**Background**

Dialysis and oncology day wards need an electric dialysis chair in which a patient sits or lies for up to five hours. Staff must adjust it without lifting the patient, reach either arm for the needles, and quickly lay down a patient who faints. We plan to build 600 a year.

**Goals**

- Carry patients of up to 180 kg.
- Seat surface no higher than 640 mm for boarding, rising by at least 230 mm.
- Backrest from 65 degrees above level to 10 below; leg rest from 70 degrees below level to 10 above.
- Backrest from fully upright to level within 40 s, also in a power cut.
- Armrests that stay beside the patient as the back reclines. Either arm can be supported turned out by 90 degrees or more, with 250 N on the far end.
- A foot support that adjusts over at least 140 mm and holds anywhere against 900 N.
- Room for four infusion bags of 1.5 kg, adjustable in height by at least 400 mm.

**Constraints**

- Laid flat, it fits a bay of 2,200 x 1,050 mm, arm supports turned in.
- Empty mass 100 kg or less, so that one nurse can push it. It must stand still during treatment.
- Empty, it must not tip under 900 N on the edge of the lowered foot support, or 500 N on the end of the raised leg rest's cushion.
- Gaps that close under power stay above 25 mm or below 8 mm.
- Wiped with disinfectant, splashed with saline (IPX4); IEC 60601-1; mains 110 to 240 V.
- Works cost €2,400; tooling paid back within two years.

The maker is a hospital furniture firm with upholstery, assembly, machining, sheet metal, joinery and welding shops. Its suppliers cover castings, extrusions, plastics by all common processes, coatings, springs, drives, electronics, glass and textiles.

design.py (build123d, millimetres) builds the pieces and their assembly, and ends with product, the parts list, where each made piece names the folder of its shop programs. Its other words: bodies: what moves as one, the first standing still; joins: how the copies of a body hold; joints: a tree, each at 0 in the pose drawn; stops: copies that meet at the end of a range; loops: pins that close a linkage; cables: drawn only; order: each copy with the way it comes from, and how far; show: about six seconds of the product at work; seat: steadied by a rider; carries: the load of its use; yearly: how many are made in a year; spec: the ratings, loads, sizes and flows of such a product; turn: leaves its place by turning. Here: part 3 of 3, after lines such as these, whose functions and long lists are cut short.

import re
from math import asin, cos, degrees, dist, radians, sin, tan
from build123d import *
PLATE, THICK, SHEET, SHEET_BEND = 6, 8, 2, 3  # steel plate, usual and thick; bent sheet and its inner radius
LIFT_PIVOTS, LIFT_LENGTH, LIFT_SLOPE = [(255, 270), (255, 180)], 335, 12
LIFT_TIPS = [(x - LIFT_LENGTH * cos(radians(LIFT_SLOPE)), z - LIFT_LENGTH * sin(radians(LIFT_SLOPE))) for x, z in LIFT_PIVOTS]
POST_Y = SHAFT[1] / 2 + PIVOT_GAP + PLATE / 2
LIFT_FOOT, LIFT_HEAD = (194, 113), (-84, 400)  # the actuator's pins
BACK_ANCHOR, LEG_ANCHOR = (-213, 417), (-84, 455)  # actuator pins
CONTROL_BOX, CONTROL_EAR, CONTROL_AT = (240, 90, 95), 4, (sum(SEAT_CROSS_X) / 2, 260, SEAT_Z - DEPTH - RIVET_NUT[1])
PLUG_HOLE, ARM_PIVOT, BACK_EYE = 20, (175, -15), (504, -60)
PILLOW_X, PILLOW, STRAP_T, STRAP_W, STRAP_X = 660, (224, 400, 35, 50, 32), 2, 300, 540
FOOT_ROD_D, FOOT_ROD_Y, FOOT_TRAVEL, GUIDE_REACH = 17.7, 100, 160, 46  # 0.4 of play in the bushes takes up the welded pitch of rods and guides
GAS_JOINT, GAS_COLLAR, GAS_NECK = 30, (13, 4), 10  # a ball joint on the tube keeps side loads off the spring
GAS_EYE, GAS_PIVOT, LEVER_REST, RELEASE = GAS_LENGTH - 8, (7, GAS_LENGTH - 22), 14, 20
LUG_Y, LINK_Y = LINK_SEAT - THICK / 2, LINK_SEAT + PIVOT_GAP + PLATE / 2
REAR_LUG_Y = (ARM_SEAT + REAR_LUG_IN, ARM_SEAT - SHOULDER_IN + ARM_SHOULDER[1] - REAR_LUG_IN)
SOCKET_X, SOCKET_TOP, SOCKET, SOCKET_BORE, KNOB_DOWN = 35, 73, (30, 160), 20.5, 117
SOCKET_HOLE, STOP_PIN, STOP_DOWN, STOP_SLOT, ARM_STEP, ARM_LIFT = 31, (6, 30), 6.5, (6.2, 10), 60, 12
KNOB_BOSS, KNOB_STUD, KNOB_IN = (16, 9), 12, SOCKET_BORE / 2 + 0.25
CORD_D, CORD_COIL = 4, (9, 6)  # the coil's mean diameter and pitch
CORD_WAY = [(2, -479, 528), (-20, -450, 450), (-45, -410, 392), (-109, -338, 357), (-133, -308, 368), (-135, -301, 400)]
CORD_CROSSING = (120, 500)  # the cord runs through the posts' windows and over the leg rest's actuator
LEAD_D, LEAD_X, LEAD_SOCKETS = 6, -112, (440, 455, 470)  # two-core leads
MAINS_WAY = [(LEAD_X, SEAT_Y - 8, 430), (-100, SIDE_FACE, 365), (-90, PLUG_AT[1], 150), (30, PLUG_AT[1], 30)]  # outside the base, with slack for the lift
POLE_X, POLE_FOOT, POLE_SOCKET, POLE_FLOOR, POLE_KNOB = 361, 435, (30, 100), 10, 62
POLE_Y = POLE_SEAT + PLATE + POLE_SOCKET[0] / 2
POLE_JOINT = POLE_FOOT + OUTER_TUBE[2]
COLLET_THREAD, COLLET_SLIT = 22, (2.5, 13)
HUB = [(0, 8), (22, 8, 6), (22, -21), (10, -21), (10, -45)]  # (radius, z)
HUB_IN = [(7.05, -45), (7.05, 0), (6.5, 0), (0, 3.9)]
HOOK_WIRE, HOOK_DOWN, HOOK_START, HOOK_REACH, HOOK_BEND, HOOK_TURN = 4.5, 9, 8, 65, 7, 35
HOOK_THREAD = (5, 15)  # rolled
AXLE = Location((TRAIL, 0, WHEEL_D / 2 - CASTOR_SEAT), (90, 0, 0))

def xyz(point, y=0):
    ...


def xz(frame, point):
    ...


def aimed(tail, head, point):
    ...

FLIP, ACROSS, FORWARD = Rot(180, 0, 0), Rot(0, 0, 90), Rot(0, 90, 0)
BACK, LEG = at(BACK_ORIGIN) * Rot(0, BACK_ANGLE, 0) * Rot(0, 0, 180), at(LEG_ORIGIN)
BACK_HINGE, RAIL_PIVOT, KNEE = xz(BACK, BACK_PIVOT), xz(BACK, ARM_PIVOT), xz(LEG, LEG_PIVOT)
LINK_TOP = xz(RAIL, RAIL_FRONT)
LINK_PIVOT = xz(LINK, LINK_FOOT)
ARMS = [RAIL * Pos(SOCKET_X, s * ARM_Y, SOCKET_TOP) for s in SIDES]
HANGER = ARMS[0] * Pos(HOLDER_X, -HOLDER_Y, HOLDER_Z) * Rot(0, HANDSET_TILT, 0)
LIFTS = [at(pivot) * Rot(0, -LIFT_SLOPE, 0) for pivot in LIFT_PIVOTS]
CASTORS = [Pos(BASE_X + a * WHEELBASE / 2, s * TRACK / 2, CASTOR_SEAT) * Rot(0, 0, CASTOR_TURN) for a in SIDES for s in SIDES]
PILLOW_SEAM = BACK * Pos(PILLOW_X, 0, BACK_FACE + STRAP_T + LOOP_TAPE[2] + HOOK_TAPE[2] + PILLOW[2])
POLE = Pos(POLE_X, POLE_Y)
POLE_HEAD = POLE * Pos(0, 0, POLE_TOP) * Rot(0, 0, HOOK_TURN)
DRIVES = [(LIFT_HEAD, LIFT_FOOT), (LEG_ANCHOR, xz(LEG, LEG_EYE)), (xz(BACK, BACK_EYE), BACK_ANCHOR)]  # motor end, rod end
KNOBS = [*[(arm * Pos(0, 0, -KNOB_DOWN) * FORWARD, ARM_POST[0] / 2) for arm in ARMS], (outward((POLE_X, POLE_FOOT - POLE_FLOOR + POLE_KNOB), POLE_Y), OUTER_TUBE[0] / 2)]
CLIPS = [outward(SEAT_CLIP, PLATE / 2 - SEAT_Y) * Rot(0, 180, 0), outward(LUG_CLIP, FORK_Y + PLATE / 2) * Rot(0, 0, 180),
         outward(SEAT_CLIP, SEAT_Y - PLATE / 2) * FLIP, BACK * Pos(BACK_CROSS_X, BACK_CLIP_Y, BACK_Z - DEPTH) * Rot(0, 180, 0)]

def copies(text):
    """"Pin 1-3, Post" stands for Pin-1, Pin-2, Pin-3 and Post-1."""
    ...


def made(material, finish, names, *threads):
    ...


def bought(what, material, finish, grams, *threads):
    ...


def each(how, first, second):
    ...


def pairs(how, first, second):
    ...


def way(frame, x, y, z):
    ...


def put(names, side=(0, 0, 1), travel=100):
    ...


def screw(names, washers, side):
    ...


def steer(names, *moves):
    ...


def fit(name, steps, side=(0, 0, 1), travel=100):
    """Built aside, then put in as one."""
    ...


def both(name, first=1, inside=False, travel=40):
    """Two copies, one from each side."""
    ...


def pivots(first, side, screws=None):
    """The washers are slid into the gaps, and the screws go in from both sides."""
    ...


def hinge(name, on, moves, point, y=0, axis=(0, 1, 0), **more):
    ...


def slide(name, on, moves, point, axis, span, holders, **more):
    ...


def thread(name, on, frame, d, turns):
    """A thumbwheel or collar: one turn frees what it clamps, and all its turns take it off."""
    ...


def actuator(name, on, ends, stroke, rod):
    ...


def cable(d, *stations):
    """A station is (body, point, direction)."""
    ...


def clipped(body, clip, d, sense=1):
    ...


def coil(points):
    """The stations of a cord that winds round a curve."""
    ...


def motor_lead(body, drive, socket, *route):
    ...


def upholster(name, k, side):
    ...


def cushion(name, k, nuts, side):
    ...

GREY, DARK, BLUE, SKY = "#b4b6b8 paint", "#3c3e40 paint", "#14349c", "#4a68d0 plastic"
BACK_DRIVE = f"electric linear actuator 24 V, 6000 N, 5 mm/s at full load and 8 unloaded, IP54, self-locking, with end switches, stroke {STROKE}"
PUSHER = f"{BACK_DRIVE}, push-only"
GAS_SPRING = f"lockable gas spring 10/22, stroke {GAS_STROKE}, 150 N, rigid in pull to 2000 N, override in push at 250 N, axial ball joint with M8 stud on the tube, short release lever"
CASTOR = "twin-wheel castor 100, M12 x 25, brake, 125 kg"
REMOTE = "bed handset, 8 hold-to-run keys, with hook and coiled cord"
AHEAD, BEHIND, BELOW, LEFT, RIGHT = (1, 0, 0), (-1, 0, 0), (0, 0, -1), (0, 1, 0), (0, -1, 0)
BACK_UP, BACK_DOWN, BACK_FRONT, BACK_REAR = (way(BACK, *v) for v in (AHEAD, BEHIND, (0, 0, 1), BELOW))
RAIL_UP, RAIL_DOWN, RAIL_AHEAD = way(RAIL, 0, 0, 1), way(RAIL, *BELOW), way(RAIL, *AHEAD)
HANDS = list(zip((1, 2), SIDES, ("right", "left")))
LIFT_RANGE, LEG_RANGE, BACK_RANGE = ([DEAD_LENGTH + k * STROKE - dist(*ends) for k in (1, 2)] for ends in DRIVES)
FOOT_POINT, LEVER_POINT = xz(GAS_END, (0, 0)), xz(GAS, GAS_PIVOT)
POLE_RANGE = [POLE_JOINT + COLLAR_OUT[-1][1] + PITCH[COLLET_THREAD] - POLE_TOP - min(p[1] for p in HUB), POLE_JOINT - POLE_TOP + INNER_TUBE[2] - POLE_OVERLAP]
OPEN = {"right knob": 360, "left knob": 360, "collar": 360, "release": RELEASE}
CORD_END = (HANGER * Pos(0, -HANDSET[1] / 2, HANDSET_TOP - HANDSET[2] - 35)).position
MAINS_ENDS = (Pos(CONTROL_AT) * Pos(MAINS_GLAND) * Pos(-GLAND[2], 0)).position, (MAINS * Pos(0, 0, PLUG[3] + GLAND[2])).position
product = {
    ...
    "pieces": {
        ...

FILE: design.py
        **made("ABS", SKY, "Hook hub", *[(False, HOOK_THREAD[0], HUB[2][0], HUB_IN[0][0], Pos(0, 0, -HOOK_DOWN) * Rot(0, 0, 90 * k) * FORWARD) for k in range(4)]),
        **made("TPE", "#1c48b4 plastic", "Grip"),
        "Castor stem": bought(CASTOR, "zinc steel", "zinc steel", 80, (True, 12, 0, 25)),
        "Castor body": bought(CASTOR, "PA6", "#b4b6b8 plastic", 170),
        "Castor wheels": bought(CASTOR, "PA6", "#b4b6b8 plastic", 180),
        "Castor tyre": bought(CASTOR, "TPU", "black plastic", 55),
        "Actuator": bought(PUSHER, "aluminium and zinc", "black paint", 1490),
        "Actuator rod": bought(PUSHER, "steel", "black paint", 650),
        "Back actuator": bought(BACK_DRIVE, "aluminium and zinc", "black paint", 1490),
        "Back actuator rod": bought(BACK_DRIVE, "steel", "black paint", 650),
        "Gas spring tube": bought(GAS_SPRING, "steel", "black paint", 270, (True, 8, -GAS_JOINT, -GAS_JOINT - THICK)),
        "Gas spring rod": bought(GAS_SPRING, "steel", "zinc steel", 235),
        "Gas spring lever": bought(GAS_SPRING, "steel", "zinc steel", 18),

        # Mains stays inside the double-insulated box and only 24 V leaves it, so the frames need no earth. Without mains, the battery runs every motion
        "Control box": bought("bed control box, class II, power supply 100-240 V AC to 24 V DC SELV 150 W, 3 channels with current cut-off and locking plugs, IPX4, "
                              "built-in backup battery 24 V 1.2 Ah (sealed lead) with charger, fixed mains lead, fuse and thermal cut-out", "ABS V0", "#55585c plastic", 2600),
        "Mains plug": bought("moulded Europlug 2.5 A on a 3 m lead H05VV-F 2 x 0.75", "PVC", "black plastic", 20),
        "Handset": bought(REMOTE, "ABS", "black plastic", 140),
        "Keypad": bought(REMOTE, "PET", "#77797b plastic", 8),
        "Thumbwheel": bought(f"fluted thumbwheel 36, M8 x {KNOB_STUD} steel stud", "PA6", "#c8cacc plastic", 22, (True, 8, 0, -KNOB_STUD)),
        "Hole plug": bought("ribbed plug for tube dia. 25 x 2.5, domed", "LDPE", "#b4b6b8 plastic", 3),
        "Back cap": bought("ribbed plug for tube 30 x 30 x 1-2.5", "LDPE", "black plastic", 5),
        "Pivot bush": bought("flanged composite bush 12 x 14 x 7, flange 20", "steel with PTFE lining", "tin-plated steel", 3.4),
        "Guide bush": bought("flanged composite bush 16 x 18 x 12, flange 24", "steel with PTFE lining", "tin-plated steel", 6.3),
        "Rod bush": bought("flanged composite bush 18 x 20 x 12, flange 26", "steel with PTFE lining", "tin-plated steel", 7),
        **{name: bought(f"short shoulder screw 12 x {length}, M10, 12.9, with locking patch", "alloy steel 12.9", "zinc steel", grams, (True, 10, 0, -16))
           for name, length, grams in (("Pivot screw", 8, 30), ("Hinge screw", 10, 32))},  # tightened to 35 Nm
        "Pivot washer": bought("hardened washer ISO7089 M10, 20 x 2, 300 HV", "hardened steel", "zinc steel", 3.6),
        "Stop pin": bought("hardened dowel pin ISO8734 6 m6 x 30", "hardened steel", "steel", 6.7),
        "Arm pivot screw": bought("shoulder screw 16 x 60, M12, ISO 7379, 12.9, with locking patch", "alloy steel 12.9", "zinc steel", 140, (True, 12, 0, -18)),  # tightened to 55 Nm
        "Tee nut": bought("tee nut M6 x 9, four prongs, steel", "mild steel", "zinc steel", 4, (False, 6, -7.7, 1.3)),
        "Rivet nut": bought("blind rivet nut M6, flat head, sheet 0.5-3, steel", "zinc steel", "zinc steel", 4.3, (False, 6, -7.5, -14)),
        **{name: bought(f"nylon P-clip {d} mm, 10 wide, M4, black", "PA6", "black plastic", 0.6) for name, d in (("Cord clip", CORD_D), ("Lead clip", LEAD_D))},
        "Eye washer": bought("thick washer DIN7349 M8, 21 x 4", "mild steel", "zinc steel", 9),
        "Cover washer": bought("large washer ISO7093 M6, 18 x 1.6", "mild steel", "zinc steel", 3),
        # The M8 screws without a lock nut, the castor stems and the gas spring's stud go in with medium threadlocker
        **{name: {"bought": size, "finish": "zinc steel"} for name, size in {
            "Post bolt": "ISO4017 M8x50", "Spring bolt": "ISO4017 M8x55", "Lock nut": "ISO7040 M8", "Pole screw": "ISO7380 M8x16", "Rod screw": "ISO7380 M8x16",
            "Cover screw": "ISO7380 M6x16", "Seat screw": "ISO7380 M6x16", "Box screw": "ISO7380 M6x20", "Leg screw": "ISO7380 M6x45", "Back screw": "ISO4762 M6x80",
            "Arm screw": "ISO10642 M6x20", "Clip screw": "ISO7380 M4x8", "Tapping screw": "TAPPING 4.8x16", "Sheet screw": "TAPPING 4.2x9.5",
            "Clip": "DIN6799 8", "Pivot nut": "ISO4035 M10"}.items()},
    },
    "bodies": {
        "base": copies("Base rail 1-2"),
        "lever": copies("Lift arm 1-2, Lift shaft 1-2, Pivot screw 1-2, Pivot screw 5-6, Pivot washer 1-2, Pivot washer 5-6"),
        "guide link": copies("Lift arm 3-4, Lift shaft 3-4, Pivot screw 3-4, Pivot screw 7-8, Pivot washer 3-4, Pivot washer 7-8"),
        "seat": copies("Seat plate 1-2, Seat cross tube 1-2, Seat rail 1-2, Post sleeve 1-4, Drive lug 1-2, Pivot boss 1-2, Post 1-2, Spacer 1-5, Shroud, Shroud front, Right side cover, Left side cover, "
                       "Cover block 1-4, Seat board, Seat foam, Seat leather, Control box, Rivet nut 1-2, Box screw 1-2, Pole boss 1-2, Pole plate, Pole socket, Knob boss 3, "
                       "Pivot bush 5-8, Pivot bush 13-16, Pivot screw 11-12, Pivot washer 11-12, Post bolt 1-4, Lock nut 1-4, Cover screw 5-13, Cover washer 5-13, Pole screw 1-2, Tapping screw 1-4, Seat screw 1-4, "
                       "Cord clip, Lead clip 1-2, Clip screw 1-3, Tee nut 1-4, Actuator pin 1, Actuator pin 3, Actuator pin 6, Clip 1, Clip 3, Clip 6"),
        "back": copies("Back plate 1-2, Back cross tube, Back rail 1-2, Back cap 1-2, Back rung 1-2, Back lug 1-2, Shell spacer 1-4, Arm boss 1-2, Hole plug 1-2, Back shell, Handle, "
                       "Handle plug 1-2, Back board, Back foam, Back leather, Pillow strap, Loop tape 1-2, Hinge screw 1-2, Pivot washer 13-14, Arm pivot screw 1-2, "
                       "Pivot nut 1-2, Back screw 1-4, Cover washer 18-21, Tee nut 9-12, Rod screw 1-2, Lead clip 3, Sheet screw, Actuator pin 5, Clip 5"),
        "pillow": copies("Pillow foam, Pillow leather 1-2, Hook tape 1-2"),
        "leg": copies("Leg plate 1-2, Leg cross tube, Leg rail 1-2, End plate, Guide lug 1-2, Crank 1-2, Leg shell, Leg sleeve 1-4, Rod bush 1-4, Gas spring rod, Leg board, Leg foam, "
                      "Leg leather, Hinge screw 3-4, Pivot washer 15-16, Pivot nut 3-4, Leg screw 1-4, Cover washer 14-17, Tee nut 5-8, Spring bolt, Lock nut 5, Eye washer 1-2, Actuator pin 4, Clip 4"),
        "footboard": copies("Foot rod 1-2, Foot plate, Foot foam 1-2, Foot leather 1-2, Gas spring tube"),
        "release lever": copies("Gas spring lever"),
        "pole": copies("Outer tube, Grip, Collet"), "collar": ["Collar-1"],
        "right knob": ["Thumbwheel-1"], "left knob": ["Thumbwheel-2"], "pole knob": ["Thumbwheel-3"],
        "pole top": copies("Inner tube, Pole plug, Stop ring, Hook hub, Hook 1-4"),
        **{f"{hand} rail": copies(f"Rail plate {k}, Rear lug {2 * k - 1}-{2 * k}, Front lug {k}, Arm socket {k}, Knob boss {k}, Rail foam {k}, Rail leather {k}, "
                                  f"Guide bush {2 * k - 1}-{2 * k}, Pivot screw {8 + k}, Pivot washer {8 + k}, Pivot nut {4 + k}") for k, s, hand in HANDS},
        **{f"{hand} link": copies(f"Link {k}, Link foam {k}, Link leather {k}, Pivot bush {8 + k}, Pivot bush {10 + k}") for k, s, hand in HANDS},
        **{f"{hand} pad": copies(f"Arm post {k}, Stop pin {k}, Arm bar {k}, Arm board {k}, Arm foam {k}, Arm leather {k}, Arm screw {2 * k - 1}-{2 * k}, "
                                 f"Tee nut {11 + 2 * k}-{12 + 2 * k}" + (", Handset holder, Handset, Keypad" if s < 0 else "")) for k, s, hand in HANDS},
        "lift actuator": ["Actuator-1"], "lift rod": ["Actuator rod-1"], "leg actuator": ["Actuator-2"], "leg rod": ["Actuator rod-2"],
        "back actuator": ["Back actuator-1"], "back rod": ["Back actuator rod-1"],
        **{f"castor {k}": [f"Castor body-{k}"] for k in range(1, 5)},
        **{f"wheels {k}": copies(f"Castor wheels {k}, Castor tyre {2 * k - 1}-{2 * k}") for k in range(1, 5)},
    },
    "joins": [
        # MIG welds
        *each("weld", "Base rail 1-2", "Base cross tube, Pivot tube, Ballast bar"), *pairs("weld", "Castor boss 1-4", "Base rail 1-2, Base rail 1-2"),
        *each("weld", "Pivot tube", "Pivot plate 1-2, Foot lug 1-2, Cover post 3-4"), *each("weld", "Base cross tube", "Cover post 1-2"),
        *each("weld", "Pivot hood", "Pivot plate 1-2"), *each("weld", "Lift arm 1-2", "Lift shaft 1-2"), *each("weld", "Lift arm 3-4", "Lift shaft 3-4"),
        *each("weld", "Post 1", "Spacer 1-2"), *each("weld", "Post 2", "Spacer 3-4"),
        *each("weld", "Seat cross tube 1-2", "Seat plate 1-2, Seat rail 1-2"), *each("weld", "Seat cross tube 1", "Drive lug 1-2"),
        *each("weld", "Seat plate 1", "Spacer 5, Pivot boss 1"), *each("weld", "Seat plate 2", "Pole boss 1-2, Pivot boss 2"),
        *each("weld", "Seat rail 1", "Post sleeve 1-2"), *each("weld", "Seat rail 2", "Post sleeve 3-4"),
        *each("weld", "Back cross tube", "Back plate 1-2, Back rail 1-2"), *each("weld", "Back rail 1-2", "Back rung 1-2"), *each("weld", "Back rung 1", "Back lug 1-2"),
        *pairs("weld", "Shell spacer 1-4", "Back rail 1-2, Back rail 1-2"), *pairs("weld", "Arm boss 1-2", "Back plate 1-2"), *each("weld", "Handle", "Handle plug 1-2"),
        *each("weld", "Leg cross tube", "Leg plate 1-2, Leg rail 1-2, Crank 1-2"), *each("weld", "End plate", "Leg rail 1-2"), *pairs("weld", "Guide lug 1-2", "Leg rail 1-2"),
        *each("weld", "Foot plate", "Foot rod 1-2"),
        *[join for k in (1, 2) for join in each("weld", f"Rail plate {k}", f"Rear lug {2 * k - 1}-{2 * k}, Front lug {k}, Arm socket {k}")],
        *pairs("weld", "Arm post 1-2", "Arm bar 1-2"), *pairs("weld", "Handset holder, Pole socket", "Arm bar 1, Pole plate"), *pairs("weld", "Knob boss 1-3", "Arm socket 1-2, Pole socket"),
        *pairs("press", "Pivot bush 1-16", "Pivot plate 1-2, Pivot plate 1-2, Post 1-2, Post 1-2, Link 1-2, Link 1-2, Seat plate 1-2, Seat plate 1-2"),
        *pairs("press", "Rod bush 1-4, Guide bush 1-4, Stop pin 1-2", "Guide lug 1-2, End plate, End plate, Rear lug 1-4, Arm post 1-2"),
        *pairs("press", "Back cap 1-2, Grip", "Back rail 1-2, Outer tube"), *pairs("snap", "Hole plug 1-2", "Back plate 1-2"), *pairs("crimp", "Rivet nut 1-2", "Seat cross tube 1-2"),
        # The tee nuts hold by their prongs
        *each("press", "Seat board", "Tee nut 1-4"), *each("press", "Leg board", "Tee nut 5-8"), *each("press", "Back board", "Tee nut 9-12"),
        *each("press", "Arm board 1", "Tee nut 13-14"), *each("press", "Arm board 2", "Tee nut 15-16"),
        # Epoxy on the pole; solvent cement on the covers; contact adhesive under the foam
        *each("glue", "Outer tube", "Collet"), *each("glue", "Inner tube", "Pole plug, Stop ring, Hook hub"),
        *each("glue", "Right side cover", "Cover block 1-2"), *each("glue", "Left side cover", "Cover block 3-4"),
        *pairs("glue", "Seat foam, Back foam, Leg foam, Arm foam 1-2, Rail foam 1-2, Link foam 1-2, Foot foam 1-2",
               "Seat board, Back board, Leg board, Arm board 1-2, Rail plate 1-2, Link 1-2, Foot plate, Foot plate"),
        # The covers are folded under the boards, glued and stapled; glued on rails and links; sewn shut round footboard and pillow. The staples are left off
        *pairs("glue", "Seat leather, Back leather, Leg leather, Arm leather 1-2, Rail leather 1-2, Link leather 1-2, Foot leather 1-2, Pillow leather 1-2",
               "Seat board, Back board, Leg board, Arm board 1-2, Rail plate 1-2, Link foam 1-2, Foot foam 1-2, Pillow foam, Pillow foam"),
        *each("sew", "Foot leather 1", "Foot leather 2"), *each("sew", "Pillow leather 1", "Pillow leather 2, Hook tape 1-2"), *each("sew", "Pillow strap", "Back leather, Loop tape 1-2"),
        *each("rests", "Handset", "Handset holder"),
    ],

    "joints": [
        # The hinges of the linkages don't turn all round: the actuators' end switches stop them
        hinge("lift", "base", "lever", LIFT_PIVOTS[0]),
        hinge("guide", "base", "guide link", LIFT_PIVOTS[1]),
        hinge("level", "lever", "seat", LIFT_TIPS[0]),
        hinge("back", "seat", "back", BACK_HINGE),
        hinge("leg", "seat", "leg", KNEE, axis=(0, -1, 0)),
        *actuator("lift", "seat", DRIVES[0], LIFT_RANGE, "Actuator, Actuator rod"),
        *actuator("leg", "seat", DRIVES[1], LEG_RANGE, "Actuator 2, Actuator rod 2"),
        *actuator("back", "back", DRIVES[2], BACK_RANGE, "Back actuator, Back actuator rod"),
        *[joint for (k, s, hand), arm in zip(HANDS, ARMS) for joint in (
            hinge(f"{hand} rail", "back", f"{hand} rail", RAIL_PIVOT, s * sum(REAR_LUG_Y) / 2),
            hinge(f"{hand} link", "seat", f"{hand} link", LINK_PIVOT, s * LINK_Y),
            slide(f"{hand} pad", f"{hand} rail", f"{hand} pad", list(arm.position), RAIL_UP, {"slide": [0, SOCKET[1]], "turn": sorted([0, 2 * s * ARM_STEP])},
                  f"Thumbwheel {k}, Arm post {k}", type="turn-slide", after={f"{hand} knob": 360, f"{hand} pad.slide": ARM_LIFT}, comes_out=True))],
        slide("pillow", "back", "pillow", list(PILLOW_SEAM.position), BACK_FRONT, [0, PILLOW[2]], "Hook tape, Loop tape", loose=True),
        *[thread(f"{name} knob", on, knob, 8, 9) for (name, on), (knob, _) in zip((("right", "right rail"), ("left", "left rail"), ("pole", "seat")), KNOBS)],
        slide("footboard", "leg", "footboard", xyz(FOOT_POINT), AHEAD, [0, FOOT_TRAVEL], "Gas spring tube, Gas spring rod", after={"release": RELEASE}),
        hinge("release", "leg", "release lever", LEVER_POINT, range=[0, RELEASE], holds_by="hand"),
        slide("pole foot", "seat", "pole", [POLE_X, POLE_Y, POLE_FOOT], (0, 0, 1), [0, POLE_SOCKET[1]], "Thumbwheel 3, Outer tube", after={"pole knob": 360}, comes_out=True),
        thread("collar", "pole", POLE * Pos(0, 0, POLE_JOINT), COLLET_THREAD, 7),
        slide("pole", "pole", "pole top", [POLE_X, POLE_Y, POLE_JOINT], (0, 0, 1), POLE_RANGE, "Collet, Inner tube", after={"collar": 360}),
        *[joint for k, c in enumerate(CASTORS, 1) for joint in (
            hinge(f"swivel {k}", "base", f"castor {k}", xz(c, (0, 0)), c.position.Y, (0, 0, 1)),
            hinge(f"wheels {k}", f"castor {k}", f"wheels {k}", xz(c * AXLE, (0, 0)), (c * AXLE).position.Y, way(c, 0, -1, 0)))],
    ],
    "loops": [{"between": bodies, "at": xyz(point, y), "axis": [0, 1, 0]} for bodies, point, y in [
        (["guide link", "seat"], LIFT_TIPS[1], 0), (["lift rod", "base"], LIFT_FOOT, 0), (["leg rod", "leg"], DRIVES[1][1], 0), (["back rod", "seat"], BACK_ANCHOR, 0),
        *[([f"{hand} link", f"{hand} rail"], LINK_TOP, s * LINK_Y) for k, s, hand in HANDS]]],
    "stops": [{"joint": "footboard", "at": 0, "between": copies("Foot rod, Leg cross tube")},
              {"joint": "pole", "at": POLE_RANGE[0], "between": copies("Hook hub, Collar")}, {"joint": "pole", "at": POLE_RANGE[1], "between": copies("Stop ring, Collet")}],
    "cables": [
        cable(CORD_D, ("right pad", CORD_END, way(HANGER, *BELOW)), *coil(CORD_WAY),
              clipped("seat", CLIPS[0], CORD_D, -1), ("seat", (CORD_CROSSING[0], -POST_Y, LEAD_SOCKETS[1]), LEFT), ("seat", xyz(CORD_CROSSING), LEFT),
              *[("seat", (CORD_CROSSING[0], y, LEAD_SOCKETS[1]), LEFT) for y in (POST_Y, CONTROL_AT[1] - CONTROL_BOX[1] / 2)]),
        cable(LEAD_D, ("seat", MAINS_ENDS[0], BEHIND), clipped("seat", CLIPS[2], LEAD_D, -1),
              *zip(("seat", "seat", "base", "base"), MAINS_WAY, (BELOW, LEFT, BELOW, AHEAD)), ("base", MAINS_ENDS[1], AHEAD)),
        motor_lead("lift actuator", DRIVES[0], LEAD_SOCKETS[0]), motor_lead("leg actuator", DRIVES[1], LEAD_SOCKETS[1]),
        motor_lead("back actuator", DRIVES[2], LEAD_SOCKETS[2], clipped("seat", CLIPS[1], LEAD_D), clipped("back", CLIPS[3], LEAD_D, -1),
                   ("back", (BACK * Pos(BACK_EYE[0] - 90, -110, BACK_EYE[1] - 10)).position, BACK_UP)),
    ],
    "order": [
        put("Pivot tube"), *both("Foot lug", travel=260), *both("Pivot plate", travel=130), put("Base cross tube, Ballast bar"), *both("Base rail"),
        put("Castor boss 1-4", BELOW), put("Pivot hood"), put("Cover post 1-4"),
        *both("Pivot bush", 1, True), *both("Pivot bush", 3, True),
        *[put(f"Castor stem {k}, Castor body {k}, Castor wheels {k}, Castor tyre {2 * k - 1}-{2 * k}", BELOW, 40) for k in range(1, 5)],
        *fit("guide link", [put("Lift shaft 3-4"), *both("Lift arm", 3, travel=80)], way(LIFTS[1], *BEHIND), 90), *pivots(3, BEHIND),
        *fit("lever", [put("Lift shaft 1-2"), *both("Lift arm", 1, travel=80)], (-1, 0, 0.2), 90), *pivots(1, BEHIND),
        *[step for k, s, hand in HANDS for step in fit(f"{hand} post", [
            put(f"Post {k}"), put(f"Spacer {2 * k - 1}-{2 * k}", (0, s, 0)), put(f"Pivot bush {4 + k}, Pivot bush {6 + k}", (0, -s, 0))], (0, s, 0), 30)],
        *pivots(5, BEHIND), *pivots(7, BEHIND),
        put("Actuator, Actuator rod", way(aimed(*DRIVES[0], LIFT_HEAD), *BELOW), 450), put("Actuator pin 2", (0, 1, 0), 55), put("Clip 2", BEHIND, 20),
        put("Shroud front", travel=460), *screw("Cover screw 10-11", "10-11", LEFT), *screw("Cover screw 12-13", "12-13", RIGHT),
        put("Base cover", travel=500), *screw("Cover screw 1-4", "1-4", (0, 0, 1)),
        put("Shroud", travel=460), *screw("Cover screw 5-6", "5-6", (0, -1, 0)), *screw("Cover screw 7-8", "7-8", (0, 1, 0)),
        *fit("seat frame", [
            put("Seat rail 1-2"), put("Post sleeve 1-2", (0, 1, 0), 40), put("Post sleeve 3-4", (0, -1, 0), 40), put("Seat cross tube 1", BEHIND), put("Seat cross tube 2", AHEAD),
            *both("Seat plate"), put("Drive lug 1-2", BELOW), *both("Pivot boss"), put("Spacer 5", (0, -1, 0)), put("Pole boss 1-2", (0, 1, 0)),
            *both("Pivot bush", 13, True), *both("Pivot bush", 15, True), put("Rivet nut 1-2", BELOW), put("Control box", BELOW), put("Box screw 1-2", BELOW),
            put("Cord clip, Lead clip 1", LEFT, 20), put("Lead clip 2", RIGHT, 20), put("Clip screw 1-2", LEFT, 20), put("Clip screw 3", RIGHT, 20)], travel=200),
        put("Post bolt 1-2", (0, -1, 0), 60), put("Post bolt 3-4", (0, 1, 0), 60), put("Lock nut 1-2", (0, 1, 0), 20), put("Lock nut 3-4", (0, -1, 0), 20),
        put("Actuator pin 1", (0, 1, 0), 55), put("Clip 1", BEHIND, 20),
        put("Actuator 2, Actuator rod 2", AHEAD, 500), put("Actuator pin 3", (0, 1, 0), 55), put("Clip 3", BEHIND, 20),
        *fit("leg frame", [
            put("Leg cross tube"), *both("Leg plate"), put("Crank 1-2", BELOW), put("Leg rail 1-2", AHEAD), put("End plate", AHEAD), put("Guide lug 1-2"),
            put("Rod bush 1-2", BEHIND, 20), put("Rod bush 3-4", AHEAD, 20),
            put("Gas spring tube, Gas spring rod, Gas spring lever"), put("Eye washer 1-2"), put("Spring bolt", (0, 1, 0), 60), put("Lock nut 5", (0, -1, 0), 20),
            *fit("footboard", [put("Foot plate"), put("Foot rod 1-2", BEHIND), *upholster("Foot", 2, BEHIND), *upholster("Foot", 1, AHEAD)], AHEAD, 390)], AHEAD, 150),
        *pivots(15, AHEAD, ("Hinge screw", 3)), *both("Pivot nut", 3, True), put("Actuator pin 4", (0, 1, 0), 55), put("Clip 4", BEHIND, 20),
        *fit("back frame", [
            put("Back rung 1-2"), *both("Back rail"), put("Back cross tube", BACK_DOWN), *both("Back plate"), *both("Arm boss"), put("Back lug 1-2, Shell spacer 1-4", BACK_REAR),
            *both("Hole plug"), put("Back cap 1-2", BACK_UP), put("Lead clip 3", BACK_REAR), put("Sheet screw", BACK_REAR)], BACK_UP, 100),
        *pivots(13, BACK_FRONT, ("Hinge screw", 1)), *both("Pivot nut", 1, True),
        put("Back actuator, Back actuator rod", BACK_REAR), put("Actuator pin 5-6", (0, 1, 0), 55), put("Clip 5-6", BEHIND, 20),
        *[step for k, s, hand in HANDS for step in (
            *fit(f"{hand} rail", [put(f"Rail plate {k}"), put(f"Rear lug {2 * k - 1}-{2 * k}, Front lug {k}, Arm socket {k}", RAIL_DOWN, 180), put(f"Knob boss {k}", RAIL_AHEAD, 20),
                                  put(f"Guide bush {2 * k - 1}", (0, -s, 0)), put(f"Guide bush {2 * k}", (0, s, 0)), *upholster("Rail", k, RAIL_UP)], (0, s, 0)),
            put(f"Arm pivot screw {k}", (0, s, 0)),
            *fit(f"{hand} link", [put(f"Link {k}"), put(f"Pivot bush {8 + k}, Pivot bush {10 + k}", (0, -s, 0))], (0, s, 0)),
            put(f"Pivot washer {8 + k}, Pivot washer {10 + k}", AHEAD, 30), put(f"Pivot screw {8 + k}, Pivot screw {10 + k}", (0, s, 0)), put(f"Pivot nut {4 + k}", (0, -s, 0), 20), *upholster("Link", k, (0, s, 0)))],
        put("Back shell", BACK_REAR, 150), *fit("handle", [put("Handle"), put("Handle plug 1-2", BACK_FRONT)], BACK_REAR, 60), put("Rod screw 1-2", BACK_FRONT),
        *fit("back cushion", [*cushion("Back", 1, "9-12", BACK_FRONT), *fit("strap", [put("Pillow strap"), put("Loop tape 1-2", BACK_FRONT)], BACK_UP)], BACK_FRONT),
        *screw("Back screw 1-4", "18-21", BACK_REAR),
        *fit("pillow", [put("Pillow leather 1"), put("Hook tape 1-2", BACK_REAR), put("Pillow foam", BACK_FRONT), put("Pillow leather 2", BACK_FRONT)], BACK_FRONT),
        *fit("seat cushion", cushion("Seat", 1, "1-4", (0, 0, 1))), steer("Seat screw 1-2", (0, 0, -110), (-400, 0, 0)), put("Seat screw 3-4", BELOW, 100),
        put("Leg shell", BELOW, 130), *fit("leg cushion", cushion("Leg", 1, "5-8", (0, 0, 1)), travel=250), put("Leg sleeve 1-4", BELOW), *screw("Leg screw 1-4", "14-17", BELOW),
        *[step for k, s, hand in HANDS for step in (
            *fit(f"{hand} cover", [put(f"{hand.title()} side cover"), put(f"Cover block {2 * k - 1}-{2 * k}", (0, -s, 0))], (0, s, 0), 60),
            steer(f"Tapping screw {2 * k - 1}-{2 * k}", (0, -s * 25, 0), (0, 0, -110), (0, s * 200, 0)),
            *fit(f"{hand} pad", [put(f"Arm bar {k}"), put(f"Arm post {k}", RAIL_DOWN), *[put("Handset holder", (0, s, 0))] * (s < 0), put(f"Stop pin {k}", (0, s, 0), 40),
                                 *fit(f"{hand} cushion", cushion("Arm", k, f"{11 + 2 * k}-{12 + 2 * k}", RAIL_UP), RAIL_UP),
                                 put(f"Arm screw {2 * k - 1}-{2 * k}", RAIL_DOWN)], RAIL_UP, 180),
            put(f"Thumbwheel {k}", RAIL_AHEAD, 15))],
        *screw("Cover screw 9", "9", (0, -1, 0)),
        *fit("pole bracket", [put("Pole plate"), put("Pole socket", (0, 1, 0)), put("Knob boss 3", (0, 1, 0))], (0, 1, 0)), put("Pole screw 1-2", (0, 1, 0)),
        *fit("pole", [put("Inner tube"), put("Stop ring", BELOW, 140), put("Pole plug", BELOW), put("Outer tube", BELOW, 590), put("Grip", travel=400), put("Collet", travel=200), put("Collar", travel=200),
                      *fit("hooks", [put("Hook hub"), *[put(f"Hook {k + 1}", way(POLE_HEAD * Rot(0, 0, 90 * k), *AHEAD), 20) for k in range(4)]])]),
        put("Thumbwheel 3", (0, 1, 0), 15), put("Handset, Keypad", way(HANGER, 0, 0, 1), 30), put("Mains plug", LEFT),
    ],
    "show": [
        {"move": {"lift stroke": LIFT_RANGE[1], **OPEN}, "seconds": 1.2},
        {"move": {"back stroke": BACK_RANGE[0], "leg stroke": LEG_RANGE[1], "footboard": FOOT_TRAVEL, "pole": 200, "left pad.slide": ARM_LIFT}, "seconds": 1.5},
        {"move": {"lift stroke": LIFT_RANGE[0], "left pad.turn": ARM_STEP}, "seconds": 1.1},
        {"move": {"left pad.slide": 0}, "seconds": 0.3},
        {"move": {"back stroke": BACK_RANGE[1], "footboard": 0, "pole": 0}, "seconds": 1.3},
        {"move": {"leg stroke": LEG_RANGE[0], **dict.fromkeys(OPEN, 0)}, "seconds": 1.1},
    ],
    # A 200 kg patient; lying down, the back takes 45% and the leg rest 30% at most
    "carries": [{"on": copies(name), "newtons": load} for name, load in (("Seat leather", 2000), ("Leg leather", 600), ("Arm leather", 300), ("Hook", 20))]
    + [{"on": copies("Foot leather 2"), "newtons": 1000, "way": list(AHEAD)}],
    "spec": {"size": [1450, 950, 1460], "grams": 133000, "volts": 230, "watts": 150,
             "work": [{"drive": "lift stroke", "by": "motor", "out": "lift", "travel": 46, "newtons": 2000 * LIFT_LENGTH, "rated": 6000},
                      {"drive": "back stroke", "by": "motor", "out": "back", "travel": 86, "newtons": 290000, "rated": 6000},
                      {"drive": "leg stroke", "by": "motor", "out": "leg", "travel": 90, "newtons": 150000, "rated": 6000}]},
}
